**Kick-off: power station for semi-dry western blotting**

Protein labs that run several blots a day need a bench station that drives current through a stack of gel, membrane and wet paper. The user slides a loaded cassette in from the front, picks a method on a touch screen and walks away. We expect to sell 2,000 a year.

**Cassette (fixed).** 200 x 150 x 32 mm, 1 kg loaded. Two grooves, 20 wide, 4 deep and 87 between centres, run along its underside. The rear wall has five flush contacts at 10 mm pitch, 13.5 mm above the underside. The outer pairs are the poles; the middle one leads to a code resistor. Level with them, 87 mm apart, two 10 x 5 mm N42 magnets sit 0.5 mm behind the wall.

**Targets**
- At most 310 deep, 180 wide and 180 mm high, projections included; at most 2.5 kg without cassette.
- Holds a set current up to 4.5 A at up to 22 V, in 12-minute runs back to back, at 15 to 35 °C.
- 100 to 240 V mains through a C13 cord; methods load through a USB type B cord.
- Contacts are dead with the cassette out and never part under current.
- The cassette goes in with under 5 N, stays home, and comes out with under 15 N. At least 100 mm of it stays free to grip.
- Survives buffer drips and wiping with water or 70% ethanol.
- Takes 100 N from a hand leaning on the screen's front border, or on the surface under the cassette.
- Meets IEC 61010-1.

**Making.** We assemble and test in house and have a machine shop and a sheet-metal shop. Regular suppliers cast, extrude, mould plastics and rubber, print, stamp, wind springs, plate, cut foam and populate boards.

**Design reasoning**

Sizes are in mm; x runs forward from the rear face, y from the centreline, z up from the bench.

## What the cassette dictates

The cassette fixes the width, the contact row and the magnets. The hard cases are the push at the contacts, 100 N on an overhanging screen, and mains power under a wet tray.

**1. The screen hangs over the rear of the cassette.** Beside the cassette, the 180 width limit leaves 30 mm, and a 4.3 inch display is 67 x 105. In front of it, a wet cassette would pass over the glass on every run. So the body is a C: low base, rear column, and a head sloping 20° toward the user. The head ends at x 120 and the docked cassette starts at x 44, so 124 mm stay free to grip.

**2. The power parts lie under the cassette.** The 38 mm thick supply could stand in the column, but the column is only 24 deep inside and would have to grow. The cassette needs a base beneath it anyway. Supply and regulator board lie there side by side. The supply's top is at z 57, 2 below the deck's ribs, and the deck is at z 67.

## Guiding it and drawing it home

**3. Two rails, 19 wide and 5 high.** They leave 0.5 a side in the grooves and hold the cassette 1 clear of the deck. They run 212 from the stop blocks to rounded noses, which keeps the cassette's centre of mass over them until it is 109 out from first contact. It clears the head at 73 out; rails 20 shorter would leave 16 of travel in which to lift it off, where these leave 36.

**4. Five spring plungers face the contacts.** Wiping leaf springs would lie open to buffer; a plunger sits in a blind sleeve. Each pole has two, so each carries 2.5 A at 5 A. The blocks stop the cassette after 3.0 of travel on these four, 0.6 before they reach their own stop.

**5. The cassette's magnets do the last push.** The springs have a rate of 0.324 N/mm and a preload of 0.324 x 2.5 = 0.81 N. Docked, they push back with 4 x 1.78 + 1.20 = 8.3 N. Friction adds about 0.3 x 1 kg x 9.81 = 3 N. Together that is 11.3 N, over the 5 N limit, so a plain detent fails. Two magnetic stainless slugs in the stop blocks let the magnets help. Steel works with either polarity; magnets in the station would not. The slugs sit 0.25 behind the stop plane, so the plastic takes the knock. The pull is estimated at 18 N docked and 2.4 N at first touch. The push then peaks at 3.0 + 3.2 - 2.4 = 3.8 N, and breakaway is 3.0 + 18.1 - 8.3 = 12.8 N.

## Dead before it parts

**6. The middle plunger stands 1.8 back.** It makes last and breaks first. It reads the code resistor, and while it is open the regulator board holds the converter off and its relay open. The power contacts therefore have 1.8 mm of withdrawal in which to go dead.

**7. A 30 V, 200 W supply feeds a step-down regulator.** Its output is 0 to 25 V at up to 5 A, or 125 W. At the top it runs at about 25/30 = 83% duty, so 30 V leaves headroom.

## A head on a split column

**8. Steel legs carry the head.** A seam at z 92.5 crosses the plastic column, so the shells alone are weak there. The 2 mm chassis is bent up into two legs, which are screwed to the shells above and below the seam. A 100 N load 95 ahead of the legs gives 9,500 N·mm, or 4,750 per leg. A flat strip 34 wide, less a 4.2 hole, has a section modulus of 20 mm³: 240 MPa, above the yield of plain DX51D, about 220. A 10 mm flange raises it to about 53 mm³, or 90 MPa, above z 30; the flat flare below it would see about 250 MPa if the deck took no share of the load. As that share isn't worked out, the chassis is bent from HX340LAD, whose yield is at least 340 MPa; it costs a little more and needs trial bends.

**9. A steel bracket ties the screen to the legs.** It also clamps the display and carries the processor board.

## Drips above, mains below

**10. Five shells, lapped like roof tiles.** They are base, deck, the liner under the head, hood and rear cover. Left and right halves would put a seam down the wet deck. Instead the deck's skirt laps outside the base's lip, and the liner outside the deck's. Foam seals the window and the contact holes. A canopy shelters the contacts.

**11. PC-ABS V0 for the shells.** They surround mains parts, so a flame-rated grade is needed. The chassis has an earth stud, and air slots are 3 wide to keep fingers out.

## Getting the heat out

**12. One 40 mm fan high on the back.** Air enters 17 slots under the front, passes the power parts and rises in the column. About 170 W go in and 125 W come out, leaving 45 W. At half the fan's free flow (7 m³/h, 2.3 W/K) the air warms by about 20 K. An aluminium bar and soft pad lead the regulator's heat into the chassis.

## Making 2,000 a year

- **Shells:** injection moulded, 3 mm walls, drafted. Holes across the pull in deck and liner need a slide from the rear.
- **Contact carrier:** PBT-GF30, moulded over the finished contacts, which lie along the pull.
- **Chassis and bracket:** galvanised steel, HX340LAD for the chassis and DX51D for the bracket, laser-cut and bent, one bend radius each; clinched nuts and standoffs give threads in thin sheet.
- **Sleeves, plungers, slugs:** turned. Sleeves and plungers are gilded brass, slugs passivated 430.
- **Gasket and contact seal:** adhesive foam, die-cut.
- **Heat sink:** sawn bar, drilled.
- **Springs and boards:** springs coiled from 0.3 stainless wire; the two FR4 boards etched and populated by a supplier.
- **Bought:** supply, power entry with C14 inlet, filter, fuses and switch, display, fan, USB socket, thermal pad, suction feet, inserts, clinch fasteners and screws.

## Closing a C from the inside out

1. Set inserts and feet in the base. Build supply, heat sink and regulator on the chassis and screw it in.
2. Close each plunger and spring into its sleeve, mould the carrier over the five, and add the seal.
3. Fit slugs and carrier to the deck and solder on the output lead. Lay the deck 80 forward, plug its lead, slide it back, drop it on the base's lip and screw it to base and legs.
4. Build gasket, display, bracket and processor board into the hood; screw on the liner.
5. Slide the head against the legs, drop it on the deck's lip, screw it to the legs and plug its lead from behind.
6. Fit power entry, fan and USB socket to the rear cover, connect them, hook it under the hood and screw it on.

## Check against the brief

- **Size:** met, 275 x 160 x 160 including the switch, where 310 x 180 x 180 is allowed.
- **Mass:** met, 2.2 kg of at most 2.5.
- **4.5 A at 22 V:** designed for 5 A and 25 V; to be tested.
- **Back-to-back runs at 35 °C:** to be tested.
- **Mains and USB cords:** met by the C14 inlet, the supply's 100 to 240 V input and the USB-B socket; loading methods is to be tested.
- **Dead contacts:** to be tested on the interlock for the four power contacts; missed at the middle one, which keeps a 5 V sensing feed at signal current. The buyer must say whether this feed may stay, as the interlock finds the cassette by it; if not, a separate sensor, which the model below lacks, must switch it off before this contact parts.
- **Push, hold and pull:** 3.8 N in, 12.8 N out; to be tested, as both rest on the estimated magnet pull.
- **Grip:** met, 124 mm against 100.
- **Drips and ethanol:** to be tested, above all at stressed bosses.
- **100 N on screen border and deck:** to be tested. Without the deck's help the legs' flares would see about 250 MPa, against a yield of at least 340, and the head's front may give 4.5 mm. Only 4.2 lie between it and the docked cassette, so it would land on the lid: legs and bracket must be stiffened, or the head raised, before release. The stress in the bracket's 1.5 mm tails, and whether the deck sags through the 2 mm above the supply, must be worked out too.
- **IEC 61010-1:** to be tested.

Still open: the head feels springy under a leaning hand, and gives too much until it stays clear of the cassette. Once the cassette is 109 mm out from first contact, its centre of mass leaves the rails and it tips unless the hand carries part of it. It can be lifted off from 73 out, before it tips, which users must try; if they drop it, rails and base must reach further forward, where the depth limit leaves 35. Breakaway is 40% of the loaded station's weight, so on a wet bench plain feet might slide. Suction feet, dished 1 mm underneath, are there to keep a pull from dragging the station off the bench; their wet grip has to be tested, and the user may still need a hand on the head. If they slip, the slugs must sit deeper to ease the breakaway. Before the station is lifted, it must be tipped to peel them loose.

design.py (build123d, millimetres) builds the pieces and their assembly, and ends with product, the parts list, where each made piece names the folder of its shop programs. Its other words: bodies: what moves as one, the first standing still; joins: how the copies of a body hold; joints: a tree, each at 0 in the pose drawn; after: joints that move first; holds_by: the pair that keeps a setting, or hand, or load; loose: taken away before the rest moves; stops: copies that meet at the end of a range; followers: pushed along until they touch; springs: their two ends; cables: drawn only; order: each copy with the way it comes from, and how far; show: about six seconds of the product at work; along: threaded on before the wire is fixed; prop: only held or worked on; carries: the load of its use; yearly: how many are made in a year; spec: the ratings, loads, sizes and flows of such a product; harnesses: wires and cables with their ends, holds and runs, cut to length. Part 1 of 2:

FILE: design.py
"""Semi-dry blot transfer station: the touch-screen power unit into which an electrode cassette slides."""
from functools import cache
from math import cos, radians, sin, tan

from build123d import *


# Shells. x runs from the rear face toward the user.
LENGTH, HALF, COVER_HALF = 267, 80, 79.5
WALL, DRAFT, FLANK_DRAFT, PROW_DRAFT = 3, 1, 0.75, 7
BOTTOM, WAIST, DECK, NECK = 8, 42, 67, 92.5  # heights: underside, base seam, deck, column seam
HEEL_R, NOSE_R, OUTER_R, INNER_R = 28, 25, 6, 4.5
BACK_SEAM, BASE_SEAM, SEAM_R, HOOD_SEAM_ANGLE, GAP = 10, 18.5, 12, 38, 0.2
THROAT, THROAT_R, ARCH_R = 30, 6, 12
HEAD_X, HEAD_Z, SLOPE = 22, 134, 20
CHIN, CROWN, CROWN_R, BROW, BROW_R = 5.5, 26, 23, 120, 20  # the head's lower and upper level, and its front
RAIL_Y, RAIL_W, RAIL_TOP, RAIL_END, RAIL_NOSE_R = 43.5, 19, 72, 256, 6
BLOCK_X, BLOCK_TOP, BLOCK_LEAN = 44, 91, 0.2
CANOPY_W, CANOPY_L, CANOPY_ZS = 66, 13.5, (75.5, 98)  # on the contact carrier, as it would lock the liner's mould
WINDOW_U, WINDOW, DISH_W, DISH_DEPTH = 40, (55, 96), 10, 1.7
FAR = 300  # beyond every shell
LAP, LIP_INSET, REBATE_INSET, LIP_START, NECK_LIP_START = 2, 1.7, 1.3, 26, 16  # lap joints at the seams
CROWN_SEAM_R, CROWN_LAP, CROWN_LAP_HALF = 23.3, 3, 72  # the rear cover's lip under the hood
RIB, RIB_H, RIB_XS = 1.4, 5, (70, 117, 165, 212)  # cross ribs of base and deck
VENT_W, VENT_PITCH, VENT_X, VENT_L, VENTS = 3, 5.5, 244, 18, 17  # air slots
BOSS_D, WELL_D, WELL_BORE, INSERT_D, INSERT_L, CLEAR_D = 8, 11, 7, 4, 5, 3.4  # M3 screws in inserts
BOSS_Y, BASE_WELL, LINER_WELL, ROOT_R, SHORT_INSERT_L = 67.5, 45, 12, 0.75, 3
INSERT_HEAD_D, INSERT_HEAD_T = 5.5, 0.6  # behind the legs' wide holes the inserts have a head
FOOT_D, FOOT_XS, FOOT_Y = 18, (43, 234), 63

# Steelwork
SHEET, BEND_R, CORNER_R, CLINCH_D = 1.5, 1.5, 3, 4.2
CHASSIS_T, CHASSIS_R, FLARE_R = 2, 2, 8
LEG_HOLE_D = 4.2  # wide enough to take up the scatter of the shells and bends
FLOOR_Z, FLOOR_END, CHASSIS_HALF = 17, 232, 60
LEG_X, LEG_Y, CROTCH_Z, LEG_TOP, FLANGE, FLANGE_Z = 14.5, 38, 29, 145, 10, 30
LEG_FACE, LEG_EDGE = LEG_X + CHASSIS_T, CHASSIS_HALF + FLARE_R
STAY_Y, STAY_ZS = 55, (85, 100)
TIE_SLOT, TIE_PITCH, LEG_TIES, FLOOR_TIE = (2.5, 5), 7, [(-43, 68), (-43, 104)], (64, 40)
STUD_AT, STUD_D, STUD_L, LUG_T, LOCK_T, NUT_T = (46, 50), 4, 15, 0.8, 1, 3.2
BRACKET_HALF, BRACKET_US, BRACKET_TAB, TAIL_Z, NOTCH_U, SHOULDER_U = 58, (3, 78), 11, 134, 10, 18
CABLE_WINDOW_U, CABLE_WINDOW = 60, (24, 20)

# Electrical units
DISPLAY, DISPLAY_U, DISPLAY_SOCKET_U = (67.2, 105.5, 4.5), WINDOW_U + 2.5, 66
GASKET, GASKET_SHIFT, GASKET_WINDOW = (66, DISPLAY[1]), 2, (WINDOW[0] + 0.5, WINDOW[1] + 0.5)
GASKET_T, GASKET_SET, GASKET_R = 2, 1.4, 1
SUPPLY, SUPPLY_AT = (130, 60, 38), (153, 30)
BOARD_T, REGULATOR, REGULATOR_AT, REGULATOR_POST = 1.6, (130, 56), (110, -31), 8
PROCESSOR, PROCESSOR_U, PROCESSOR_POST = (44, 90), 23, 4
SINK, SINK_X, SINK_YS, SINK_HOLE_D, PAD = (25, 50, 4), 47, (-20, 20), 4.5, (22, 28, 2.5)
REGULATOR_HOLES = [(-60, -23), (-60, 23), *[(SINK_X, y) for y in SINK_YS]]
PROCESSOR_HOLES = [(x, y) for x in (-6, 17) for y in (-40, 40)]
HEAD_NETS, USB_NETS = "+5V GND DOCK VSET RUN TEMP VSENSE ISENSE GND".split(), "VBUS DM DP GND".split()
DISPLAY_NETS = "+5V - PD INT CS SCK MISO MOSI - GND".split()
INLET, INLET_Z, INLET_SCREW_Y, ROCKER_Y, ROCKER_SWING = (27, 54, 30), 51.5, 33, -18, 24
FAN, FAN_T, FAN_Z, FAN_HOLES, FAN_BORE, FAN_HOLE_D, FAN_CLEAR_D = 40, 10, 110, 32, 37, 3.3, 4.8
USB, USB_FLANGE, USB_AT, USB_SCREWS = (14, 14, 16), (36, 10, 5), (29, 98), [(-13.5, 0), (13.5, 0)]

# Cassette contacts and retainers, which follow no standard
PIN_Z, PIN_YS, PIN_NETS, CHAMFER = 81.5, (-20, -10, 0, 10, 20), "RET RET PILOT OUT OUT".split(), 0.3
DOCKED, STROKE = 3, 3.6  # a power plunger's travel with the cassette at the blocks, and to its own stop
PILOT_BACK = 1.8  # the pilot contact stands back, so that it makes last and breaks first
SETBACKS = [PILOT_BACK * (net == "PILOT") for net in PIN_NETS]
CARRIER_X, CARRIER_GRIP, CARRIER_SCREWS, TOWER_D = THROAT + 0.15, 4, [(-5, -28.5), (-5, 28.5)], 7.6
SEAL, SEAL_R, SEAL_T, SEAL_SET = (11.2, 51.2), 5.5, 3, 2
SLEEVE_X, SLEEVE_D, SLEEVE_L, MOUTH_D, CRIMP_D, CRIMP_T = 26, 5, 17, 2.7, 4.5, 0.6
BORE_D, POCKET_D, POCKET_FLOOR, TAIL_D, TAIL_L, CUP_D, CUP_L = 3.5, 3, 1.5, 2.5, 4, 1.2, 2.5
PISTON_D, PISTON_L, BIAS, TIP_D, TIP_R = 3.4, 5, 10, 2.5, 1
SPRING_WIRE, SPRING_D, SPRING_COILS, SPRING_FREE = 0.3, 2.8, 14, 13
SPRING_L, LEDGE = SLEEVE_L - PISTON_L - POCKET_FLOOR, SLEEVE_L - PISTON_L - STROKE
TIP_L = BLOCK_X + DOCKED - SLEEVE_X - SLEEVE_L
SLUG_D, SLUG_L, SLUG_COLLAR_D, SLUG_COLLAR_L, SLUG_PRESS = 10, 2.9, 11.5, 2, 0.08
SLUG_SUNK = 0.25  # the block, not the slug, takes the cassette's knock

# The blotting cassette is separate ware, for one 80 x 135 stack or two of 70 x 84
CASSETTE, CASSETTE_R, CASSETTE_EDGE_R = (200, 150, 32), 12, 3
GROOVE_W, GROOVE_H, GROOVE_LEAD = RAIL_W + 1, 4, 2
MAGNET_D, MAGNET_L, MAGNET_SUNK, MAGNET_PLAY = 10, 5, 0.5, 0.1  # the resin that seals the pockets is left off
CASSETTE_X = BLOCK_X + DOCKED  # it lies on the rails with its rear wall at the plungers' tips
CASSETTE_OUT = RAIL_END - CASSETTE_X

ON, UNDER = (Align.CENTER, Align.CENTER, Align.MIN), (Align.CENTER, Align.CENTER, Align.MAX)
UP, DOWN, FORE, AFT, SIDES = (0, 0, 1), (0, 0, -1), (1, 0, 0), (-1, 0, 0), (-1, 1)
HEAD = Plane((HEAD_X, 0, HEAD_Z)).rotated((0, SLOPE, 0))  # u runs down the slope, n out of the screen


def lean(height, angle=DRAFT):
    return height * tan(radians(angle))


def on_head(x, n):
    """The side-view point at x of the sloping plane at level n of the head."""
    return x, HEAD_Z + n / cos(radians(SLOPE)) - lean(x - HEAD_X, SLOPE)


def on_seam(z, ahead=0):
    """The side-view point at z of the seam between the rear cover and the white shells."""
    return BACK_SEAM + lean(abs(z - NECK)) + ahead, z


def on_crown(radius, past):
    """The side-view point at a radius along the seam between rear cover and hood, and so far past it."""
    angle = radians(HOOD_SEAM_ANGLE)
    return HEAD_X - radius * cos(angle) + past * sin(angle), HEAD_Z + radius * sin(angle) + past * cos(angle)


def head_point(u, y, n):
    return HEAD.from_local_coords((u, y, n))


def seats(way, points):
    """Places whose z axis points the given way: for a screw, from the joint face toward its head."""
    return [Location(p, (0, {UP: 0, DOWN: 180, FORE: 90, AFT: -90}[way], 0)) for p in points]


GLASS_N = CROWN - WALL - GASKET_SET
BRACKET_N = GLASS_N - DISPLAY[2]
REAR_KNEE, FRONT_KNEE = (head_point(u, 0, BRACKET_N) for u in BRACKET_US)
SUPPLY_PLACE = Pos(*SUPPLY_AT, FLOOR_Z + CHASSIS_T)
REGULATOR_PLACE = Pos(*REGULATOR_AT, FLOOR_Z + REGULATOR_POST)
SINK_PLACE = REGULATOR_PLACE * Pos(SINK_X, 0, CHASSIS_T - REGULATOR_POST)
PROCESSOR_PLACE = HEAD.location * Location((PROCESSOR_U, 0, BRACKET_N - PROCESSOR_POST), (180, 0, 0))
INLET_PLACE, FAN_PLACE, USB_PLACE = seats(AFT, [(0, 0, INLET_Z), (WALL, 0, FAN_Z), (WALL, *USB_AT)])
CARRIER_PLACE, = seats(FORE, [(CARRIER_X, 0, PIN_Z)])
SLEEVE_SPOTS = [Pos(0, y, SLEEVE_X - CARRIER_X - back) for y, back in zip(PIN_YS, SETBACKS)]
PIN_PLACES = [CARRIER_PLACE * spot for spot in SLEEVE_SPOTS]
SLUG_PLACES = seats(FORE, [(BLOCK_X - SLUG_SUNK - SLUG_L, s * RAIL_Y, PIN_Z) for s in SIDES])
CASSETTE_PLACE = Pos(CASSETTE_X, 0, RAIL_TOP - GROOVE_H)
MAGNET_SPOTS = seats(FORE, [(MAGNET_SUNK + MAGNET_L, s * RAIL_Y, PIN_Z - RAIL_TOP + GROOVE_H) for s in SIDES])
LUG_PLACES = [Pos(*STUD_AT, FLOOR_Z + CHASSIS_T + k * (LUG_T + LOCK_T + NUT_T)) for k in (0, 1)]

# Screwed joints
FOOT_SEATS = seats(DOWN, [(x, s * FOOT_Y, BOTTOM) for x in FOOT_XS for s in SIDES])
CHASSIS_SEATS = seats(UP, [(x, s * 46, FLOOR_Z) for x in (32, 225) for s in SIDES])
DECK_SEATS = seats(DOWN, [(x, s * BOSS_Y, 50) for x in (RIB_XS[0], RIB_XS[-1]) for s in SIDES])
HOOD_SEATS = seats(DOWN, [(x, s * BOSS_Y, on_head(x, 13)[1]) for x in (54, 102) for s in SIDES])
BRACKET_SEATS = seats(DOWN, [knee + (x, s * y) for knee, x, y in ((REAR_KNEE, -6.5, 48), (FRONT_KNEE, 6.5, 28)) for s in SIDES])
CARRIER_SEATS = [CARRIER_PLACE * p for p in seats(DOWN, [(x, y, -CARRIER_GRIP) for x, y in CARRIER_SCREWS])]
TAIL_SEATS = seats(AFT, [(LEG_FACE, s * y, TAIL_Z + 6) for y in (46, 60) for s in SIDES])
STAY_SEATS = seats(AFT, [(LEG_FACE, s * STAY_Y, z) for z in STAY_ZS for s in SIDES])  # the legs splint the column across its seam
COVER_SEATS = seats(AFT, [(LEG_X, s * 47, z) for z in (50, 118) for s in SIDES])
INLET_SEATS = [INLET_PLACE * Pos(0, s * INLET_SCREW_Y) for s in SIDES]
FAN_SEATS = [FAN_PLACE * p for p in GridLocations(FAN_HOLES, FAN_HOLES, 2, 2)]
SUPPLY_HOLES = [(x, y) for x in (-52, 52) for y in (-20, 20)]
SUPPLY_SEATS = [SUPPLY_PLACE * p for p in seats(DOWN, [(x, y, 0) for x, y in SUPPLY_HOLES])]
REGULATOR_SEATS = [REGULATOR_PLACE * Pos(p) for p in REGULATOR_HOLES]
PROCESSOR_SEATS = [PROCESSOR_PLACE * Pos(p) for p in PROCESSOR_HOLES]
USB_SEATS = [USB_PLACE * Pos(p) for p in USB_SCREWS]

# The shares of the side view that the five shells take: corners (x, z) or (x, z, radius)
HOOD_SEAM = [(HEAD_X, HEAD_Z), (HEAD_X - 80, HEAD_Z + lean(80, HOOD_SEAM_ANGLE))]
HEEL_SEAM = [(BASE_SEAM - lean(80), WAIST - 80), (BASE_SEAM + lean(10), WAIST + 10)]
DECK_SIDE = [(*on_seam(WAIST), SEAM_R), (FAR, WAIST), (FAR, NECK), on_seam(NECK)]
LINER_SIDE = [on_seam(NECK + GAP), (BROW + 40, NECK + GAP), on_head(BROW + 40, SEAM_R), (*on_head(BACK_SEAM + 1, SEAM_R), SEAM_R)]
BASE_SIDE = [*HEEL_SEAM[::-1], (FAR, WAIST - 80), (FAR, WAIST + 10)]
HOOD_SIDE = [*HOOD_SEAM[::-1], on_head(BROW + 35, CHIN + 3), (BROW + 35, FAR), (HEAD_X - 80, FAR)]
COVER_SIDE = [*HEEL_SEAM, *HOOD_SEAM, (HEAD_X - 80, WAIST - 80)]


def outline(corners):
    """A polygon; a corner with a third number is rounded to that radius."""
    with BuildSketch() as shape:
        Polygon(*dict.fromkeys(c[:2] for c in corners), align=None)
        for x, y, radius in (c for c in corners if len(c) == 3):
            fillet(shape.vertices().sort_by_distance((x, y))[0], radius)
    return shape.sketch


def across(corners, half=150, grow=0):
    """A side outline drawn out to both sides."""
    with BuildPart() as prism:
        with BuildSketch(Plane.XZ):
            add(outline(corners))
            if grow:
                offset(amount=grow, kind=Kind.INTERSECTION)
        extrude(amount=half, both=True)
    return prism.part


def skin(corners, seam, pull, inset, edge_r, nose_r=0, half=HALF):
    """A shell's solid form, inset from its outside: the flanks lean in from the seam, nose and edges are rounded."""
    with BuildPart() as form:
        add(across(corners, half + 5, -inset))
        for s in SIDES:
            flank = Plane(Vector(seam) + (0, s * (half - inset)), z_dir=Vector(pull) * lean(1, FLANK_DRAFT) + (0, s))
            split(bisect_by=flank, keep=Keep.BOTTOM)
        if nose_r:
            fillet(form.faces().sort_by(Axis.X)[-1].edges().filter_by(Axis.Y, reverse=True), nose_r - inset)
        if edge_r > inset:
            flats = form.faces().filter_by(GeomType.PLANE).sort_by(Axis.Y)
            fillet([f.edges().sort_by(Axis.X)[0] for f in (flats[0], flats[-1])], edge_r - inset)
    return form.part


@cache
def base_form(inset):
    side = [(0, BOTTOM, HEEL_R), (LENGTH - lean(WAIST - BOTTOM, PROW_DRAFT), BOTTOM),
            (LENGTH + lean(20, PROW_DRAFT), WAIST + 20), (0, WAIST + 20, 8)]
    return skin(side, (0, 0, WAIST), DOWN, inset, OUTER_R, NOSE_R)


@cache
def deck_form(inset):
    side = [(0, WAIST - 20, 8), (LENGTH + lean(20), WAIST - 20), (LENGTH - lean(DECK - WAIST), DECK),
            (THROAT + lean(NECK - DECK), DECK, THROAT_R), (THROAT - lean(20), NECK + 20, 8), (0, NECK + 20, 8)]
    rail = [(THROAT - 15, DECK - 10, 4), (RAIL_END + 5, DECK - 10), (RAIL_END, RAIL_TOP), (BLOCK_X, RAIL_TOP, 1),
            (BLOCK_X - BLOCK_LEAN, BLOCK_TOP, 1.5), (THROAT - 15, BLOCK_TOP, 4)]
    with BuildPart() as form:
        add(skin(side, (0, 0, WAIST), UP, inset, INNER_R, NOSE_R))
        with GridLocations(0, 2 * RAIL_Y, 1, 2):
            add(skin(rail, (0, 0, DECK), UP, inset, 1, RAIL_NOSE_R, RAIL_W / 2))
        if not inset:
            fillet(form.edges(Select.NEW), 1.2)
    return form.part


@cache
def liner_form(inset):
    top = on_head(0, CROWN)[1]
    side = [(0, NECK - 20, 8), (THROAT - lean(20), NECK - 20, 8), (*on_head(THROAT + 0.8, CHIN), ARCH_R),
            on_head(BROW - lean(7), CHIN), on_head(BROW + lean(15), CROWN), (0, top, 8)]
    return skin(side, head_point(0, 0, SEAM_R), -HEAD.z_dir, inset, INNER_R, BROW_R)


@cache
def hood_form(inset):
    side = [(0, NECK, 8), (BROW + lean(18), NECK), on_head(BROW - lean(15), CROWN), (*on_head(0, CROWN), CROWN_R)]
    return skin(side, head_point(0, 0, SEAM_R), HEAD.z_dir, inset, OUTER_R, BROW_R)


@cache
def cover_form(inset):
    side = [(0, BOTTOM, HEEL_R), (60, BOTTOM, 8), (*on_head(60, CROWN), 8), (*on_head(0, CROWN), CROWN_R)]
    return skin(side, (BACK_SEAM, 0, 0), AFT, inset, OUTER_R, half=COVER_HALF)


def base_zone():
    return across(BASE_SIDE) - across(DECK_SIDE, grow=GAP)


def crown_sill(grow=0):
    """The rear cover's top edge slopes outward, so that spills run off."""
    return across([on_crown(CROWN_SEAM_R + 1, -1), on_crown(CROWN_SEAM_R - 2, 2), on_crown(CROWN_SEAM_R - 5, -1)], CROWN_LAP_HALF + grow, grow)


def crown_band(grow=0):
    return across([on_crown(CROWN_SEAM_R + r, past) for r, past in ((-5, -1), (5, -1), (5, CROWN_LAP), (-5, CROWN_LAP))], CROWN_LAP_HALF + grow, grow)


def hood_zone():
    return across(HOOD_SIDE) - across(LINER_SIDE, grow=GAP) - crown_sill(GAP)


def cover_zone():
    return across(COVER_SIDE, grow=-2 * GAP) - across([*DECK_SIDE[:2], *LINER_SIDE[2:], on_seam(NECK)], grow=GAP) + crown_sill()


def behind_seam(ahead, low=0, high=FAR):
    return across([(-10, low), on_seam(low, ahead), on_seam(NECK, ahead), on_seam(high, ahead), (-10, high)])


def neck_band(start):
    return across([(start, NECK - 1), (THROAT, NECK - 1), (THROAT, NECK + LAP), (start, NECK + LAP)])


def shell(form, zone, lip=None, rebate=None):
    """The wall of a form within its zone; its inner half runs on as a lip, or is cut back as a rebate."""
    with BuildPart() as wall:
        add(form(0) & zone)
        if lip:
            add(form(LIP_INSET) & lip)
        add(form(WALL), mode=Mode.SUBTRACT)
        if rebate:
            add(form(REBATE_INSET) & rebate, mode=Mode.SUBTRACT)
    return wall.part


def boss(length, d=BOSS_D):
    """A drafted post behind a joint face."""
    return Solid.make_cone(d / 2, d / 2 + lean(length), length, -Plane.XY)


def well(length):
    """A drafted post on the screw's side of a joint face."""
    return Solid.make_cone(WELL_D / 2, WELL_D / 2 + lean(length), length)


def well_bore(length):
    with BuildPart() as bore:
        Cylinder(CLEAR_D / 2, WALL, align=ON)
        with Locations((0, 0, WALL)):
            Cone(WELL_BORE / 2, WELL_BORE / 2 + lean(length), length, align=ON)
    return bore.part


def insert_hole(depth=INSERT_L + 1):
    return Solid.make_cone(INSERT_D / 2 + 0.01, INSERT_D / 2 + 0.01 - lean(depth, 0.6), depth, -Plane.XY)


def stay_hole():
    """An insert's hole, cored down to the throat wall, with a recess for its head."""
    return insert_hole(11) + Solid.make_cylinder(INSERT_HEAD_D / 2 + 0.05, INSERT_HEAD_T, -Plane.XY)


def rib(length, height):
    """A drafted rib along y, with its crest at the origin."""
    root = RIB / 2 + lean(height)
    return across([(-root, -height), (root, -height), (RIB / 2, 0), (-RIB / 2, 0)], length / 2)


def dish():
    """The shallow hollow round the screen, and the window through it."""
    with BuildPart() as hollow:
        with BuildSketch(HEAD.offset(CROWN + DISH_DEPTH)), Locations((WINDOW_U, 0)):
            RectangleRounded(WINDOW[0] + 4 * DISH_W + 1, WINDOW[1] + 4 * DISH_W + 1, 2 * DISH_W + 1.5)
        with BuildSketch(HEAD.offset(CROWN - DISH_DEPTH)), Locations((WINDOW_U, 0)):
            RectangleRounded(WINDOW[0] + 1, WINDOW[1] + 1, 1.5)
        loft()
        with BuildSketch(HEAD.offset(CROWN - DISH_DEPTH)), Locations((WINDOW_U, 0)):
            RectangleRounded(*WINDOW, 1)
        extrude(amount=2, dir=DOWN)
    return hollow.part


def vents():
    with BuildPart() as slots:
        with BuildSketch(Plane((VENT_X, 0, BOTTOM))), GridLocations(0, VENT_PITCH, 1, VENTS):
            SlotOverall(VENT_L, VENT_W)
        extrude(amount=WALL, taper=2 * DRAFT)
    return slots.part


def cover_openings():
    """The cut-outs of power entry and USB socket, the fan's grille, and screw holes"""
    with BuildPart() as openings:
        with BuildSketch(Plane.YZ):
            with Locations((0, INLET_Z)):
                RectangleRounded(INLET[1] + 0.8, INLET[0] + 0.8, 2)
            with Locations(USB_AT):
                RectangleRounded(USB[0] - 1, USB[1] - 1, 1)
                with Locations([p[::-1] for p in USB_SCREWS]):
                    Circle(CLEAR_D / 2 + 0.1)
            with Locations((0, FAN_Z)):
                with GridLocations(FAN_HOLES, FAN_HOLES, 2, 2):
                    Circle(FAN_CLEAR_D / 2)
                for y in (k * VENT_PITCH for k in range(-3, 4)):
                    with Locations((y, 0)):
                        SlotOverall(round((FAN_BORE**2 - 4 * y**2) ** 0.5), VENT_W, rotation=90)
        extrude(amount=WALL, taper=2 * DRAFT)
    return openings.part


def make_base():
    with BuildPart() as base:
        with Locations(DECK_SEATS):
            add(well(BASE_WELL))
        with Locations(CHASSIS_SEATS):
            add(boss(10))
        with Locations([p.position + (0, 0, INSERT_L + 3) for p in FOOT_SEATS]):
            add(boss(10))
        with Locations([(x, 0, BOTTOM + WALL + RIB_H) for x in RIB_XS]):
            add(rib(2 * HALF, 10))
        add(base_form(2), mode=Mode.INTERSECT)
        lip = across([(LIP_START - 1, WAIST - 1), (FAR, WAIST - 1), (FAR, WAIST + LAP), (LIP_START, WAIST + LAP)])
        add(shell(base_form, base_zone(), lip & deck_form(LIP_INSET)))  # it rises inside the deck's skirt, so that spills run off
        fillet(base.edges(Select.NEW).filter_by(lambda e: e.is_closed), ROOT_R)
        with Locations(DECK_SEATS):
            add(well_bore(BASE_WELL), mode=Mode.SUBTRACT)
        with Locations(CHASSIS_SEATS + FOOT_SEATS):
            add(insert_hole(), mode=Mode.SUBTRACT)
        add(vents(), mode=Mode.SUBTRACT)
    return base.part


def make_deck():
    with BuildPart() as deck:
        with Locations(DECK_SEATS):
            add(boss(20))
        with Locations(CARRIER_SEATS + STAY_SEATS[:2]):
            add(boss(12))
        with Locations(seats(DOWN, [(x, 0, DECK - WALL - RIB_H) for x in RIB_XS])):
            add(rib(2 * HALF, 12))
        add(deck_form(2), mode=Mode.INTERSECT)
        high = WAIST + LAP + GAP
        rebate = behind_seam(LAP + 2 * GAP) + across([(0, 0), (FAR, 0), (FAR, high), (0, high)])
        add(shell(deck_form, across(DECK_SIDE), neck_band(NECK_LIP_START), rebate))  # the liner stands on this lip and laps outside it
        fillet(deck.edges(Select.NEW), ROOT_R)
        with Locations(DECK_SEATS):
            add(insert_hole(14), mode=Mode.SUBTRACT)
        with Locations(STAY_SEATS[:2]):
            add(stay_hole(), mode=Mode.SUBTRACT)
        with Locations(CARRIER_SEATS):
            Cylinder(CLEAR_D / 2, 4 * WALL, mode=Mode.SUBTRACT)
        with Locations(SLUG_PLACES):
            Cylinder(SLUG_D / 2, 3 * WALL, mode=Mode.SUBTRACT)
        with Locations(PIN_PLACES):
            Cylinder(SLEEVE_D / 2 + GAP, SLEEVE_L, mode=Mode.SUBTRACT)
    return deck.part


def make_liner():
    with BuildPart() as liner:
        with Locations(HOOD_SEATS):
            add(well(LINER_WELL))
        with Locations(STAY_SEATS[2:]):
            add(boss(12))
        add(liner_form(2), mode=Mode.INTERSECT)
        lip = across([on_seam(NECK), (BROW + 10, NECK), on_head(BROW + 10, SEAM_R + LAP), on_head(LIP_START + 4, SEAM_R + LAP)])
        add(shell(liner_form, across(LINER_SIDE), lip, behind_seam(LAP + 2 * GAP)))
        fillet(liner.edges(Select.NEW), ROOT_R)
        with Locations(HOOD_SEATS):
            add(well_bore(LINER_WELL), mode=Mode.SUBTRACT)
        with Locations(STAY_SEATS[2:]):
            add(stay_hole(), mode=Mode.SUBTRACT)
        add(deck_form(REBATE_INSET) & neck_band(NECK_LIP_START - 2 * GAP), mode=Mode.SUBTRACT)
    return liner.part


def make_hood():
    with BuildPart() as hood:
        with Locations(HOOD_SEATS + BRACKET_SEATS):
            add(boss(15))
        u, y, n = DISPLAY[0] / 2, DISPLAY[1] / 2 + 1.1, GLASS_N - 2
        with Locations([Location(head_point(DISPLAY_U, s * y, n), (180, -SLOPE, 90)) for s in SIDES]
                       + seats(DOWN, [head_point(DISPLAY_U + end, 0, n) for end in (-u - 1, u + 1.8)])):
            add(rib(30, 5))  # four ribs centre the display
        add(hood_form(2), mode=Mode.INTERSECT)
        high = SEAM_R + LAP + GAP
        rebate = across([(LIP_START, NECK), (BROW + 10, NECK), on_head(BROW + 10, high), on_head(LIP_START + 2, high)])
        add(shell(hood_form, hood_zone(), rebate=rebate + crown_band(GAP)))
        fillet(hood.edges(Select.NEW), ROOT_R)
        add(dish(), mode=Mode.SUBTRACT)
        for places, depth in ((HOOD_SEATS, 10), (BRACKET_SEATS[:2], 7), (BRACKET_SEATS[2:], SHORT_INSERT_L + 1)):
            with Locations(places):
                add(insert_hole(depth), mode=Mode.SUBTRACT)
    return hood.part


def make_rear_cover():
    with BuildPart() as cover:
        with Locations(COVER_SEATS):
            add(well(LEG_X - 1))
        with Locations(seats(FORE, [p.position + (INSERT_L + 3, 0) for p in INLET_SEATS])):
            add(boss(INSERT_L + 2))
        add(shell(cover_form, cover_zone(), behind_seam(LAP, WAIST + SEAM_R + 2, HEAD_Z - 3) + crown_band()))
        fillet(cover.edges(Select.NEW), ROOT_R)
        with Locations(COVER_SEATS):
            add(well_bore(LEG_X), mode=Mode.SUBTRACT)
        with Locations(INLET_SEATS):
            add(insert_hole(), mode=Mode.SUBTRACT)
        add(cover_openings(), mode=Mode.SUBTRACT)
    return cover.part


def make_chassis():
    """A floor for the power parts, bent up into two flanged legs that stiffen the column"""
    face, top, outer = LEG_FACE, FLOOR_Z + CHASSIS_T, CHASSIS_R + CHASSIS_T
    with BuildPart() as chassis:
        with BuildSketch(Plane.XY.offset(FLANGE_Z)), Locations((face, LEG_EDGE)):
            add(outline([(0, -1), (0, outer, outer), (-FLANGE, outer), (-FLANGE, CHASSIS_R),
                         (-CHASSIS_T, CHASSIS_R, CHASSIS_R), (-CHASSIS_T, -1)]))
        extrude(amount=LEG_TOP - FLANGE_Z)
        mirror(about=Plane.XZ)
        add(across([(LEG_X, FLOOR_Z, outer), (FLOOR_END, FLOOR_Z), (FLOOR_END, top), (face, top, CHASSIS_R),
                    (face, LEG_TOP), (LEG_X, LEG_TOP)], LEG_EDGE))
        with BuildSketch(Plane.YZ):  # each leg flares from the floor to its flange, so that the flange ends at no notch
            add(outline([(CHASSIS_HALF, 0), (HALF, 0), (HALF, FLANGE_Z), (CHASSIS_HALF, FLANGE_Z, FLARE_R)]))
            mirror(about=Plane.YZ)
        extrude(amount=FLOOR_END, mode=Mode.SUBTRACT)
        with BuildSketch(Plane.YZ.offset(LEG_X)):
            with Locations((0, LEG_TOP)):
                RectangleRounded(2 * LEG_Y, 2 * (LEG_TOP - CROTCH_Z), CORNER_R)
            with Locations(LEG_TIES):
                Rectangle(*TIE_SLOT)
        with BuildSketch(Plane((*FLOOR_TIE, FLOOR_Z))), GridLocations(0, TIE_PITCH, 1, 2):
            Rectangle(*TIE_SLOT, rotation=90)
        extrude(amount=CHASSIS_T, mode=Mode.SUBTRACT)
        tips = chassis.edges().filter_by(Axis.X).group_by(Axis.Z)[-1].filter_by_position(Axis.Y, -LEG_Y - 1, LEG_Y + 1)
        fillet(tips + chassis.edges().filter_by(Axis.Z).group_by(Axis.X)[-1], CORNER_R)
        with Locations(CHASSIS_SEATS + SUPPLY_SEATS):
            Cylinder(CLEAR_D / 2, 4 * CHASSIS_T, mode=Mode.SUBTRACT)
        with Locations(TAIL_SEATS + STAY_SEATS):
            Cylinder(LEG_HOLE_D / 2, 4 * CHASSIS_T, mode=Mode.SUBTRACT)
        with Locations(COVER_SEATS + REGULATOR_SEATS):
            Cylinder(CLINCH_D / 2, 3 * REGULATOR_POST, mode=Mode.SUBTRACT)
        with Locations((*STUD_AT, FLOOR_Z)):
            Cylinder(STUD_D / 2, 4 * CHASSIS_T, mode=Mode.SUBTRACT)
    return chassis.part


def make_screen_bracket():
    """Clamps the display, carries the processor board, and ties the head to the chassis legs"""
    (x1, _, z1), (x2, _, z2) = REAR_KNEE, FRONT_KNEE
    x0, x3, outer, mitre = LEG_FACE, x2 + BRACKET_TAB, BEND_R + SHEET, lean(SHEET, SLOPE / 2)
    with BuildPart() as bracket:
        add(across([(x0, TAIL_Z), (x0 + SHEET, TAIL_Z), (x0 + SHEET, z1 - SHEET, BEND_R), (x1 - mitre, z1 - SHEET, BEND_R),
                    (x2 - mitre, z2 - SHEET, outer), (x3, z2 - SHEET), (x3, z2), (x2, z2, BEND_R), (x1, z1, outer),
                    (x0, z1, outer)], LEG_EDGE))
        with Locations(BRACKET_SEATS):
            Cylinder(CLEAR_D / 2, 4 * SHEET, mode=Mode.SUBTRACT)
        with Locations(TAIL_SEATS + PROCESSOR_SEATS):
            Cylinder(CLINCH_D / 2, 3 * PROCESSOR_POST, mode=Mode.SUBTRACT)
        with BuildSketch(HEAD.offset(BRACKET_N)), Locations((CABLE_WINDOW_U, 0)):
            RectangleRounded(*CABLE_WINDOW, CORNER_R)
        extrude(amount=-SHEET, mode=Mode.SUBTRACT)
        with BuildSketch(HEAD), Locations((NOTCH_U, 0)):  # the notch lays the board's sockets open to the back
            RectangleRounded(40, 2 * LEG_Y, CORNER_R, align=(Align.MAX, Align.CENTER))
        with BuildSketch(HEAD):  # the tails are as wide as the legs; the plate passes between the hood's bosses
            add(outline([(SHOULDER_U, BRACKET_HALF, CORNER_R), (FAR, BRACKET_HALF), (FAR, HALF), (SHOULDER_U, HALF)]))
            mirror(about=Plane.XZ)
        extrude(amount=CROWN, both=True, mode=Mode.SUBTRACT)
    return bracket.part


def make_gasket():
    with BuildPart() as gasket:
        with BuildSketch():
            with Locations((GASKET_SHIFT, 0)):
                RectangleRounded(*GASKET, GASKET_R)
            RectangleRounded(*GASKET_WINDOW, GASKET_R, mode=Mode.SUBTRACT)
        extrude(amount=GASKET_T)
    return gasket.part


def make_contact_seal():
    with BuildPart() as seal:
        with BuildSketch():
            RectangleRounded(*SEAL, SEAL_R)
            with Locations([(0, y) for y in PIN_YS]):
                Circle(SLEEVE_D / 2, mode=Mode.SUBTRACT)
        extrude(amount=SEAL_T)
    return seal.part


def canopy_section(inset=0):
    """Roof and cheeks from the front, with x downward; the inside is open below."""
    top, foot, half = PIN_Z - CANOPY_ZS[1] + inset, PIN_Z - CANOPY_ZS[0] + inset, CANOPY_W / 2 - inset
    return outline([(top, -half, 1.5), (foot, -half), (foot, half), (top, half, 1.5)])


def make_contact_carrier(bored=True):
    """A canopy between the stop blocks; it is moulded over the sleeves, and shrouds each in a tower of its own."""
    with BuildPart() as carrier:
        extrude(Pos(Z=GAP) * canopy_section(), CANOPY_L - GAP, taper=DRAFT)
        extrude(Pos(Z=CANOPY_L) * canopy_section(WALL - 0.5), SEAL_SET + WALL - CANOPY_L, taper=DRAFT, mode=Mode.SUBTRACT)
        extrude(canopy_section(WALL), SEAL_SET, mode=Mode.SUBTRACT)
        for spot in SLEEVE_SPOTS:
            with Locations(spot * Pos(Z=SLEEVE_L)):
                add(boss(spot.position.Z + SLEEVE_L - SEAL_SET, TOWER_D))
        with Locations([(x, y, INSERT_L + 3) for x, y in CARRIER_SCREWS]):
            add(boss(INSERT_L + 3))
        with Locations(seats(DOWN, [(x, y, 0) for x, y in CARRIER_SCREWS])):
            add(insert_hole(), mode=Mode.SUBTRACT)
        if bored:
            with Locations(SLEEVE_SPOTS):
                Cylinder(SLEEVE_D / 2, SLEEVE_L, align=ON, mode=Mode.SUBTRACT)
    return carrier.part


def turned(*corners):
    """A half section (radius, z) turned about z."""
    with BuildPart() as piece:
        with BuildSketch(Plane.XZ):
            add(outline(corners))
        revolve(axis=Axis.Z)
    return piece.part


def make_contact_sleeve(mouth_d=MOUTH_D, crimp_t=CRIMP_T):
    """Solder cup, blind spring pocket and piston bore; the piston runs between the ledge and the crimped mouth."""
    r, end = SLEEVE_D / 2, SLEEVE_L + crimp_t  # the diamond knurl that keys it in the carrier is drawn smooth
    return turned((0, CUP_L - TAIL_L), (CUP_D / 2, CUP_L - TAIL_L), (CUP_D / 2, -TAIL_L), (TAIL_D / 2, -TAIL_L), (TAIL_D / 2, 0),
                  (r - CHAMFER, 0), (r, CHAMFER), (r, SLEEVE_L), (CRIMP_D / 2, SLEEVE_L), (CRIMP_D / 2, end), (mouth_d / 2, end),
                  (mouth_d / 2, SLEEVE_L), (BORE_D / 2, SLEEVE_L), (BORE_D / 2, LEDGE), (POCKET_D / 2, LEDGE),
                  (POCKET_D / 2, POCKET_FLOOR), (0, POCKET_FLOOR))


def make_plunger():
    """The spring bears on a slanted heel and presses the piston against the bore, which takes the current."""
    r, end = PISTON_D / 2, PISTON_L + TIP_L
    with BuildPart() as plunger:
        add(turned((0, 0), (r, 0), (r, PISTON_L), (TIP_D / 2, PISTON_L), (TIP_D / 2, end, TIP_R), (0, end)))
        split(bisect_by=Plane((SPRING_WIRE - SPRING_D / 2, 0, 0)).rotated((0, -BIAS, 0)))
    return plunger.part


def make_slug():
    r = (SLUG_D + SLUG_PRESS) / 2  # the knurl on the shank is drawn smooth
    return turned((0, -SLUG_COLLAR_L), (SLUG_COLLAR_D / 2, -SLUG_COLLAR_L), (SLUG_COLLAR_D / 2, 0), (r, 0),
                  (r, SLUG_L - 2 * CHAMFER), (r - CHAMFER, SLUG_L), (0, SLUG_L))


def ring(outer, bore, z0, z1):
    return turned((bore / 2, z0), (outer / 2, z0), (outer / 2, z1), (bore / 2, z1))


def make_contact_spring():
    return ring(SPRING_D, SPRING_D - 2 * SPRING_WIRE, 0, SPRING_L)


def make_heat_sink():
    """Lies over two standoffs, under converter and diode, and leads their heat from the board's vias into the chassis"""
    with BuildPart() as sink:
        Box(*SINK, align=ON)
        with Locations([(0, y) for y in SINK_YS]):
            Hole(SINK_HOLE_D / 2)
    return sink.part


def bare_board(size, holes):
    with BuildPart() as board:
        with BuildSketch():
            Rectangle(*size)
            with Locations(holes):
                Circle(1.6, mode=Mode.SUBTRACT)
        extrude(amount=BOARD_T)
    return board.part


def make_regulator_board():
    return bare_board(REGULATOR, REGULATOR_HOLES)


def make_processor_board():
    return bare_board(PROCESSOR, PROCESSOR_HOLES)


def make_display():
    with BuildPart() as display:
        Box(*DISPLAY, align=UNDER)
        with Locations((DISPLAY_SOCKET_U - DISPLAY_U + 2, 0, -DISPLAY[2])):
            Box(4, 10, 2, align=UNDER)
    return display.part


def make_supply():
    with BuildPart() as supply:
        Box(*SUPPLY, align=ON)
        with Locations(SUPPLY_HOLES):
            Cylinder(1.5, 7, align=ON, mode=Mode.SUBTRACT)
        with Locations((0, 0, SUPPLY[2])), GridLocations(8, 0, 14, 1):
            Box(3, SUPPLY[1] - 16, 1, align=UNDER, mode=Mode.SUBTRACT)
    return supply.part


def block(size):
    with BuildPart() as body:
        Box(*size, align=ON)
    return body.part


def make_power_entry():
    """Flanged module: IEC 60320 C14 inlet, fuse drawer and switch frame, with the filter behind."""
    with BuildPart() as entry:
        with BuildSketch():
            RectangleRounded(INLET[0] + 3, 2 * INLET_SCREW_Y + 10, 4)
            with GridLocations(0, 2 * INLET_SCREW_Y, 1, 2):
                Circle(CLEAR_D / 2, mode=Mode.SUBTRACT)
        extrude(amount=3)
        with BuildSketch():
            RectangleRounded(*INLET[:2], 2)
        extrude(amount=-INLET[2])
        with BuildSketch(Plane((0, 13, 3))):
            add(outline([(-8.2, -12.2, 2), (3.5, -12.2), (8.2, -7.5), (8.2, 7.5), (3.5, 12.2), (-8.2, 12.2, 2)]))
        extrude(amount=-17, mode=Mode.SUBTRACT)
        for x, y, length in ((-2, 6, 12), (-2, 20, 12), (2, 13, 15)):
            with Locations((x, y, -14)):
                Box(4, 2, length, align=ON)
        with BuildSketch(Plane((0, -5.5, 3))):
            Rectangle(24, 9)
            Rectangle(23, 8, mode=Mode.SUBTRACT)
        extrude(amount=-2, mode=Mode.SUBTRACT)
        with Locations((0, ROCKER_Y, 3)):
            Box(20, 11, 6, align=UNDER, mode=Mode.SUBTRACT)
        with Locations((0, ROCKER_Y, 1)):
            Cylinder(1, 12, rotation=(90, 0, 0))
    return entry.part


def make_rocker():
    """Its keel lands on the frame's floor at either end of the swing."""
    heel = -4 / cos(radians(ROCKER_SWING / 2)) + lean(8.5, ROCKER_SWING / 2)
    with BuildPart() as rocker:
        add(across([(-8.5, heel), (8.5, heel), (8.5, 5.5), (0, 4), (-8.5, 5.5)], 5.3))
        Cylinder(1.05, 12, rotation=(90, 0, 0), mode=Mode.SUBTRACT)
    return rocker.part


def make_usb_socket():
    """USB 2.0 type B: mouth 8.45 x 7.78, tongue 5.6 x 3.2."""
    with BuildPart() as socket:
        Box(*USB, align=UNDER)
        Box(*USB_FLANGE, align=UNDER)
        with BuildSketch():
            add(outline([(-3.89, -4.225), (2.4, -4.225), (3.89, -2.8), (3.89, 2.8), (2.4, 4.225), (-3.89, 4.225)]))
            Rectangle(3.2, 5.6, mode=Mode.SUBTRACT)
        extrude(amount=-9, mode=Mode.SUBTRACT)
        with Locations(USB_SCREWS):
            Hole(1.5)
    return socket.part


def make_fan():
    with BuildPart() as fan:
        with BuildSketch():
            RectangleRounded(FAN, FAN, 3)
            Circle(FAN_BORE / 2, mode=Mode.SUBTRACT)
            with GridLocations(FAN_HOLES, FAN_HOLES, 2, 2):
                Circle(FAN_HOLE_D / 2, mode=Mode.SUBTRACT)
        extrude(amount=-FAN_T)
        with BuildSketch():
            Circle(9)
            Rectangle(FAN, 2)
            Rectangle(2, FAN)
        extrude(amount=-1.5)
        Cylinder(1.5, 8, align=UNDER)
    return fan.part


def make_impeller():
    with BuildPart() as impeller:
        add(turned((1.55, -1.7), (1.55, -8.1), (0, -8.1), (0, -9.5), (9, -9.5), (9, -1.7)))
        with Locations((0, 0, -5.6)), PolarLocations(12.7, 7):
            Box(9.6, 9, 0.8, rotation=(40, 0, 0))
    return impeller.part


def make_foot():
    """A suction foot: its dished sole clings to the bench, and the blind hole above its screw lets no air in."""
    neck, rim = FOOT_D / 2 - 1.5, FOOT_D / 2
    return turned((CLEAR_D / 2, 0), (neck, 0), (neck, BOTTOM - 3), (rim, BOTTOM - 1), (rim, BOTTOM), (rim - 1, BOTTOM),
                  (4, BOTTOM - 1), (4, WALL), (CLEAR_D / 2, WALL))


def make_screw(length, d=3, head_d=5.6, head_h=2.4):
    with BuildPart() as screw:
        add(turned((0, -length), (d / 2 - 0.35, -length), (d / 2, 0.35 - length), (d / 2, 0), (head_d / 2, 0), (head_d / 2, head_h, 1.3), (0, head_h)))
        with Locations((0, 0, head_h)), PolarLocations(0, 2, angular_range=180):
            Box(d - 0.2, 0.7, 1.5, align=UNDER, mode=Mode.SUBTRACT)
    return screw.part


def make_nut():
    with BuildPart() as nut:
        with BuildSketch():
            RegularPolygon(3.5, 6, major_radius=False)
            Circle(2, mode=Mode.SUBTRACT)
        extrude(amount=NUT_T)
    return nut.part


def make_headed_insert():
    return ring(INSERT_D, 3, -INSERT_L, 0) + ring(INSERT_HEAD_D, 3, -INSERT_HEAD_T, 0)


def make_clinch_nut():
    return turned((1.5, -0.9), (CLINCH_D / 2, -0.9), (CLINCH_D / 2, 0), (3.15, 0), (3.15, 1.5), (1.5, 1.5))


def make_cassette():
    """Two grooves ride on the rails; base, locked lid and the contacts flush in its rear wall are one body"""
    length, width, height = CASSETTE
    with BuildPart() as cassette:
        with BuildSketch():
            RectangleRounded(length, width, CASSETTE_R, align=(Align.MIN, Align.CENTER))
        extrude(amount=height)
        fillet(cassette.edges().group_by(Axis.Z)[-1], CASSETTE_EDGE_R)
        with Locations([(length / 2, s * RAIL_Y) for s in SIDES]):
            Box(length, GROOVE_W, GROOVE_H, align=ON, mode=Mode.SUBTRACT)
        chamfer(cassette.edges().group_by(Axis.X)[0].filter_by_position(Axis.Z, 1, GROOVE_H + 1), GROOVE_LEAD)
        with Locations(MAGNET_SPOTS):
            Cylinder((MAGNET_D + MAGNET_PLAY) / 2, MAGNET_SUNK + MAGNET_L, align=UNDER, mode=Mode.SUBTRACT)
    return cassette.part

if __name__ == "__main__":
    long_screw, short_screw, board_screw, fan_screw = make_screw(8), make_screw(6), make_screw(5), make_screw(13, 4.2, 8, 3.5)
    insert, short_insert = ring(INSERT_D, 3, -INSERT_L, 0), ring(INSERT_D, 3, -SHORT_INSERT_L, 0)
    headed_insert, clinch_nut, foot = make_headed_insert(), make_clinch_nut(), make_foot()
    tall_post, low_post = ring(CLINCH_D, 3, 0, REGULATOR_POST), ring(CLINCH_D, 3, 0, PROCESSOR_POST)
    sleeve, plunger, spring, slug = make_contact_sleeve(), make_plunger(), make_contact_spring(), make_slug()
    nut_places = [p * Location((0, 0, -t), (180, 0, 0)) for places, t in ((COVER_SEATS, CHASSIS_T), (TAIL_SEATS, SHEET)) for p in places]
    assembly = Compound(children=[
        Location() * make_base(),  # Base-1
        Location() * make_deck(),  # Deck-1
        Location() * make_liner(),  # Liner-1
        Location() * make_hood(),  # Hood-1
        Location() * make_rear_cover(),  # Rear cover-1
        Location() * make_chassis(),  # Chassis-1
        Location() * make_screen_bracket(),  # Screen bracket-1
        HEAD.location * Pos(WINDOW_U, 0, CROWN - WALL - GASKET_T) * make_gasket(),  # Gasket-1
        HEAD.location * Pos(DISPLAY_U, 0, GLASS_N) * make_display(),  # Display-1
        PROCESSOR_PLACE * make_processor_board(),  # Processor board-1
        REGULATOR_PLACE * make_regulator_board(),  # Regulator board-1
        SINK_PLACE * make_heat_sink(),  # Heat sink-1
        SINK_PLACE * Pos(Z=SINK[2]) * block(PAD),  # Thermal pad-1
        SUPPLY_PLACE * make_supply(),  # Supply-1
        INLET_PLACE * make_power_entry(),  # Power entry-1
        INLET_PLACE * Location((0, ROCKER_Y, 1), (0, -ROCKER_SWING / 2, 0)) * make_rocker(),  # Rocker-1
        FAN_PLACE * make_fan(),  # Fan-1
        FAN_PLACE * make_impeller(),  # Impeller-1
        USB_PLACE * make_usb_socket(),  # USB socket-1
        CARRIER_PLACE * make_contact_carrier(),  # Contact carrier-1
        CARRIER_PLACE * Pos(Z=SEAL_SET - SEAL_T) * make_contact_seal(),  # Contact seal-1
        *[p * sleeve for p in PIN_PLACES],  # Contact sleeve
        *[p * Pos(Z=POCKET_FLOOR) * spring for p in PIN_PLACES],  # Contact spring
        *[p * Pos(Z=SLEEVE_L - PISTON_L) * plunger for p in PIN_PLACES],  # Plunger
        *[p * slug for p in SLUG_PLACES],  # Slug
        *[p * foot for p in FOOT_SEATS],  # Foot
        *[p * insert for p in FOOT_SEATS + CHASSIS_SEATS],  # Base insert
        *[p * insert for p in DECK_SEATS],  # Deck insert
        *[p * headed_insert for p in STAY_SEATS[:2]],  # Throat insert
        *[p * headed_insert for p in STAY_SEATS[2:]],  # Liner insert
        *[p * insert for p in HOOD_SEATS + BRACKET_SEATS[:2]],  # Hood insert
        *[p * short_insert for p in BRACKET_SEATS[2:]],  # Short insert
        *[p * Pos(Z=-CARRIER_GRIP) * insert for p in CARRIER_SEATS],  # Carrier insert
        *[p * insert for p in INLET_SEATS],  # Cover insert
        *[p * clinch_nut for p in nut_places],  # Clinch nut
        *[p * Pos(Z=-REGULATOR_POST) * tall_post for p in REGULATOR_SEATS],  # Regulator standoff
        *[p * Pos(Z=-PROCESSOR_POST) * low_post for p in PROCESSOR_SEATS],  # Processor standoff
        Pos(*STUD_AT, FLOOR_Z) * ring(STUD_D, 0, 0, STUD_L),  # Earth stud-1
        *[p * Pos(Z=LUG_T) * ring(8, 4.3, 0, LOCK_T) for p in LUG_PLACES],  # Earth washer
        *[p * Pos(Z=LUG_T + LOCK_T) * make_nut() for p in LUG_PLACES],  # Earth nut
        *[p * Pos(Z=WALL) * long_screw for p in FOOT_SEATS],  # Foot screw
        *[p * Pos(Z=WALL) * long_screw for p in DECK_SEATS],  # Deck screw
        *[p * Pos(Z=WALL) * long_screw for p in HOOD_SEATS],  # Hood screw
        *[p * long_screw for p in CARRIER_SEATS],  # Carrier screw
        *[p * Pos(Z=WALL) * long_screw for p in COVER_SEATS],  # Cover screw
        *[p * Pos(Z=WALL) * long_screw for p in INLET_SEATS],  # Entry screw
        *[p * Pos(Z=WALL) * long_screw for p in USB_SEATS],  # USB screw
        *[p * Pos(Z=WALL) * fan_screw for p in FAN_SEATS],  # Fan screw
        *[p * Pos(Z=CHASSIS_T) * short_screw for p in CHASSIS_SEATS],  # Chassis screw
        *[p * Pos(Z=CHASSIS_T) * long_screw for p in SUPPLY_SEATS],  # Supply screw
        *[p * Pos(Z=SHEET) * board_screw for p in BRACKET_SEATS],  # Bracket screw
        *[p * Pos(Z=CHASSIS_T) * short_screw for p in TAIL_SEATS + STAY_SEATS],  # Leg screw
        *[p * Pos(Z=BOARD_T) * short_screw for p in REGULATOR_SEATS],  # Regulator screw
        *[p * Pos(Z=BOARD_T) * board_screw for p in PROCESSOR_SEATS],  # Processor screw
        CASSETTE_PLACE * make_cassette(),  # Cassette-1
        *[CASSETTE_PLACE * p * ring(MAGNET_D, 0, -MAGNET_L, 0) for p in MAGNET_SPOTS],  # Cassette magnet
    ])


def copies(name, last, first=1):
    return [f"{name}-{k}" for k in range(first, last + 1)]


def put(what, way, travel=20):
    return {"put": [what] if isinstance(what, str) else what, "from": tuple(way), "travel": travel}


def group(name, first, *steps):
    return {"group": name, "steps": [{"put": [first]}, *steps]}


def regulator(ref):
    return {"board": "Regulator board-1", "ref": ref}


def processor(ref):
    return {"board": "Processor board-1", "ref": ref}


def end(on, by, at, out, **more):
    return {"on": on, "by": by, "at": tuple(at), "out": tuple(out), **more}


def made(folder, material, finish, **more):
    return {"folder": folder, "material": material, "finish": finish, **more}


BLUE, WHITE = "#3a69ab plastic", "#e9eae6 plastic"
ENTRY = "power entry module 250 V 6 A: IEC C14 inlet with filter, 2 fuses T3.15 A and 2-pole rocker switch 5 N"
COLOURS = {"+5V": "red", "OUT": "red", "VBUS": "red", "GND": "black", "RET": "black", "DM": "white", "DP": "green"}
COOLER = "fan 40 x 40 x 10, 5 V 0.9 W, 14 m3/h"
HEADED_INSERT = {"bought": "knurled heat-set insert M3 x 5 with head 5.5 x 0.6", "finish": "brass",
                 "threads": [{"male": False, "d": 3, "pitch": 0.5, "from": (0, 0, 0), "to": (0, 0, -INSERT_L)}]}
PINS = list(enumerate((p.position for p in PIN_PLACES), 1))
MAGNETS, CASSETTE_GRIP = copies("Cassette magnet", 2), CASSETTE_PLACE.position + (CASSETTE[0] - 25, -CASSETTE[1] / 2, CASSETTE[2] / 2)
DOCKING = {"joint": "cassette", "grip": "Cassette-1", "at": CASSETTE_GRIP, "source": "worked",
           "by": [["Cassette-1", "Deck-1"], *copies("Contact spring", 5), *MAGNETS]}
INTO_HEAD, SUPPLY_REAR, FLOOR_TOP = -HEAD.z_dir, SUPPLY_AT[0] - SUPPLY[0] / 2, FLOOR_Z + CHASSIS_T

product = {
    "name": "Semi-dry western blot transfer station",
    "yearly": 2000,
    "pieces": {
        "Base": made("base", "PC-ABS V0", BLUE),
        "Deck": made("deck", "PC-ABS V0", WHITE),
        "Liner": made("liner", "PC-ABS V0", WHITE),
        "Hood": made("hood", "PC-ABS V0", BLUE),
        "Rear cover": made("rear_cover", "PC-ABS V0", BLUE),
        "Chassis": made("chassis", "galvanised steel HX340LAD", "zinc steel"),
        "Screen bracket": made("screen_bracket", "galvanised steel DX51D", "zinc steel"),
        "Gasket": made("gasket", "foam", "black foam"),  # closed-cell foam with one adhesive face, drawn unsqueezed
        "Processor board": made("processor_board", "FR4", "green plastic"),
        "Regulator board": made("regulator_board", "FR4", "green plastic"),
        "Heat sink": made("heat_sink", "aluminium 6063-T6", "aluminium"),
        "Contact carrier": made("contact_carrier", "PBT-GF30 V0", WHITE),
        "Contact seal": made("contact_seal", "foam", "black foam"),  # the same foam, drawn unsqueezed
        "Contact sleeve": made("contact_sleeve", "brass C260", "gold", set=True),
        "Contact spring": made("contact_spring", "stainless steel 304", "stainless steel"),
        "Plunger": made("plunger", "brass C360", "gold"),
        "Slug": made("slug", "stainless steel 430", "stainless steel"),
        "Display": {"bought": "4.3 inch TFT LCD touch display 480 x 272, SPI, backlit, 5 V 1 W, touch 1 N", "finish": "#777774 plastic", "grams": 70},
        "Supply": {"bought": "metal-cased power supply 130 x 60 x 38, 100-240 V to 30 V DC, 200 W", "finish": "aluminium", "grams": 500,
                   "threads": [{"male": False, "d": 3, "pitch": 0.5, "from": (*p, 0), "to": (*p, 7)} for p in SUPPLY_HOLES]},
        "Thermal pad": {"bought": "soft thermal pad 22 x 28 x 2.5", "finish": "grey rubber", "material": "silicone"},  # drawn unsqueezed
        "Power entry": {"bought": ENTRY, "finish": "black plastic", "grams": 70},
        "Rocker": {"bought": ENTRY, "finish": "black plastic", "grams": 1},
        "Fan": {"bought": COOLER, "finish": "black plastic", "material": "PBT-GF30", "grams": 11},
        "Impeller": {"bought": COOLER, "finish": "black plastic", "grams": 6},
        "USB socket": {"bought": "flanged USB-B panel socket with leads", "finish": "black plastic", "grams": 8,
                       "threads": [{"male": False, "d": 3, "pitch": 0.5, "from": (*p, 0), "to": (*p, -USB_FLANGE[2])} for p in USB_SCREWS]},
        "Foot": {"bought": "screw-on rubber suction foot 18 x 8 with moulded-in washer", "finish": "black rubber", "material": "rubber"},
        **{f"{n} insert": {"bought": "INSERT M3x5"} for n in ("Base", "Deck", "Hood", "Cover", "Carrier")},
        **{f"{n} insert": HEADED_INSERT for n in ("Throat", "Liner")},
        "Short insert": {"bought": "INSERT M3x3"},
        "Clinch nut": {"bought": "CLINCH M3"},
        "Regulator standoff": {"bought": "STANDOFF M3x8"},
        "Processor standoff": {"bought": "STANDOFF M3x4"},
        "Earth stud": {"bought": "STUD M4x15"},
        "Earth washer": {"bought": "serrated lock washer DIN 6798 A 4.3", "finish": "zinc steel"},  # drawn without its teeth
        "Earth nut": {"bought": "ISO4032 M4"},
        **{f"{n} screw": {"bought": "ISO7045 M3x8"} for n in ("Foot", "Deck", "Hood", "Carrier", "Cover", "Entry", "USB", "Supply")},
        **{f"{n} screw": {"bought": "ISO7045 M3x6"} for n in ("Chassis", "Leg", "Regulator")},
        **{f"{n} screw": {"bought": "ISO7045 M3x5"} for n in ("Processor", "Bracket")},
        "Fan screw": {"bought": "TAPPING 4.2x13"},
        "Cassette": {"bought": "blotting cassette 200 x 150 x 32, loaded", "finish": WHITE, "material": "PC", "grams": 1000, "prop": True},
        "Cassette magnet": {"bought": "NdFeB disc magnet N42 10 x 5", "finish": "nickel", "grams": 3, "prop": True},
    },
    "bodies": {"station": ["Base-1"], "rocker": ["Rocker-1"], "impeller": ["Impeller-1"], **{f"plunger {k}": [f"Plunger-{k}"] for k, _ in PINS},
               "cassette": ["Cassette-1", *MAGNETS]},
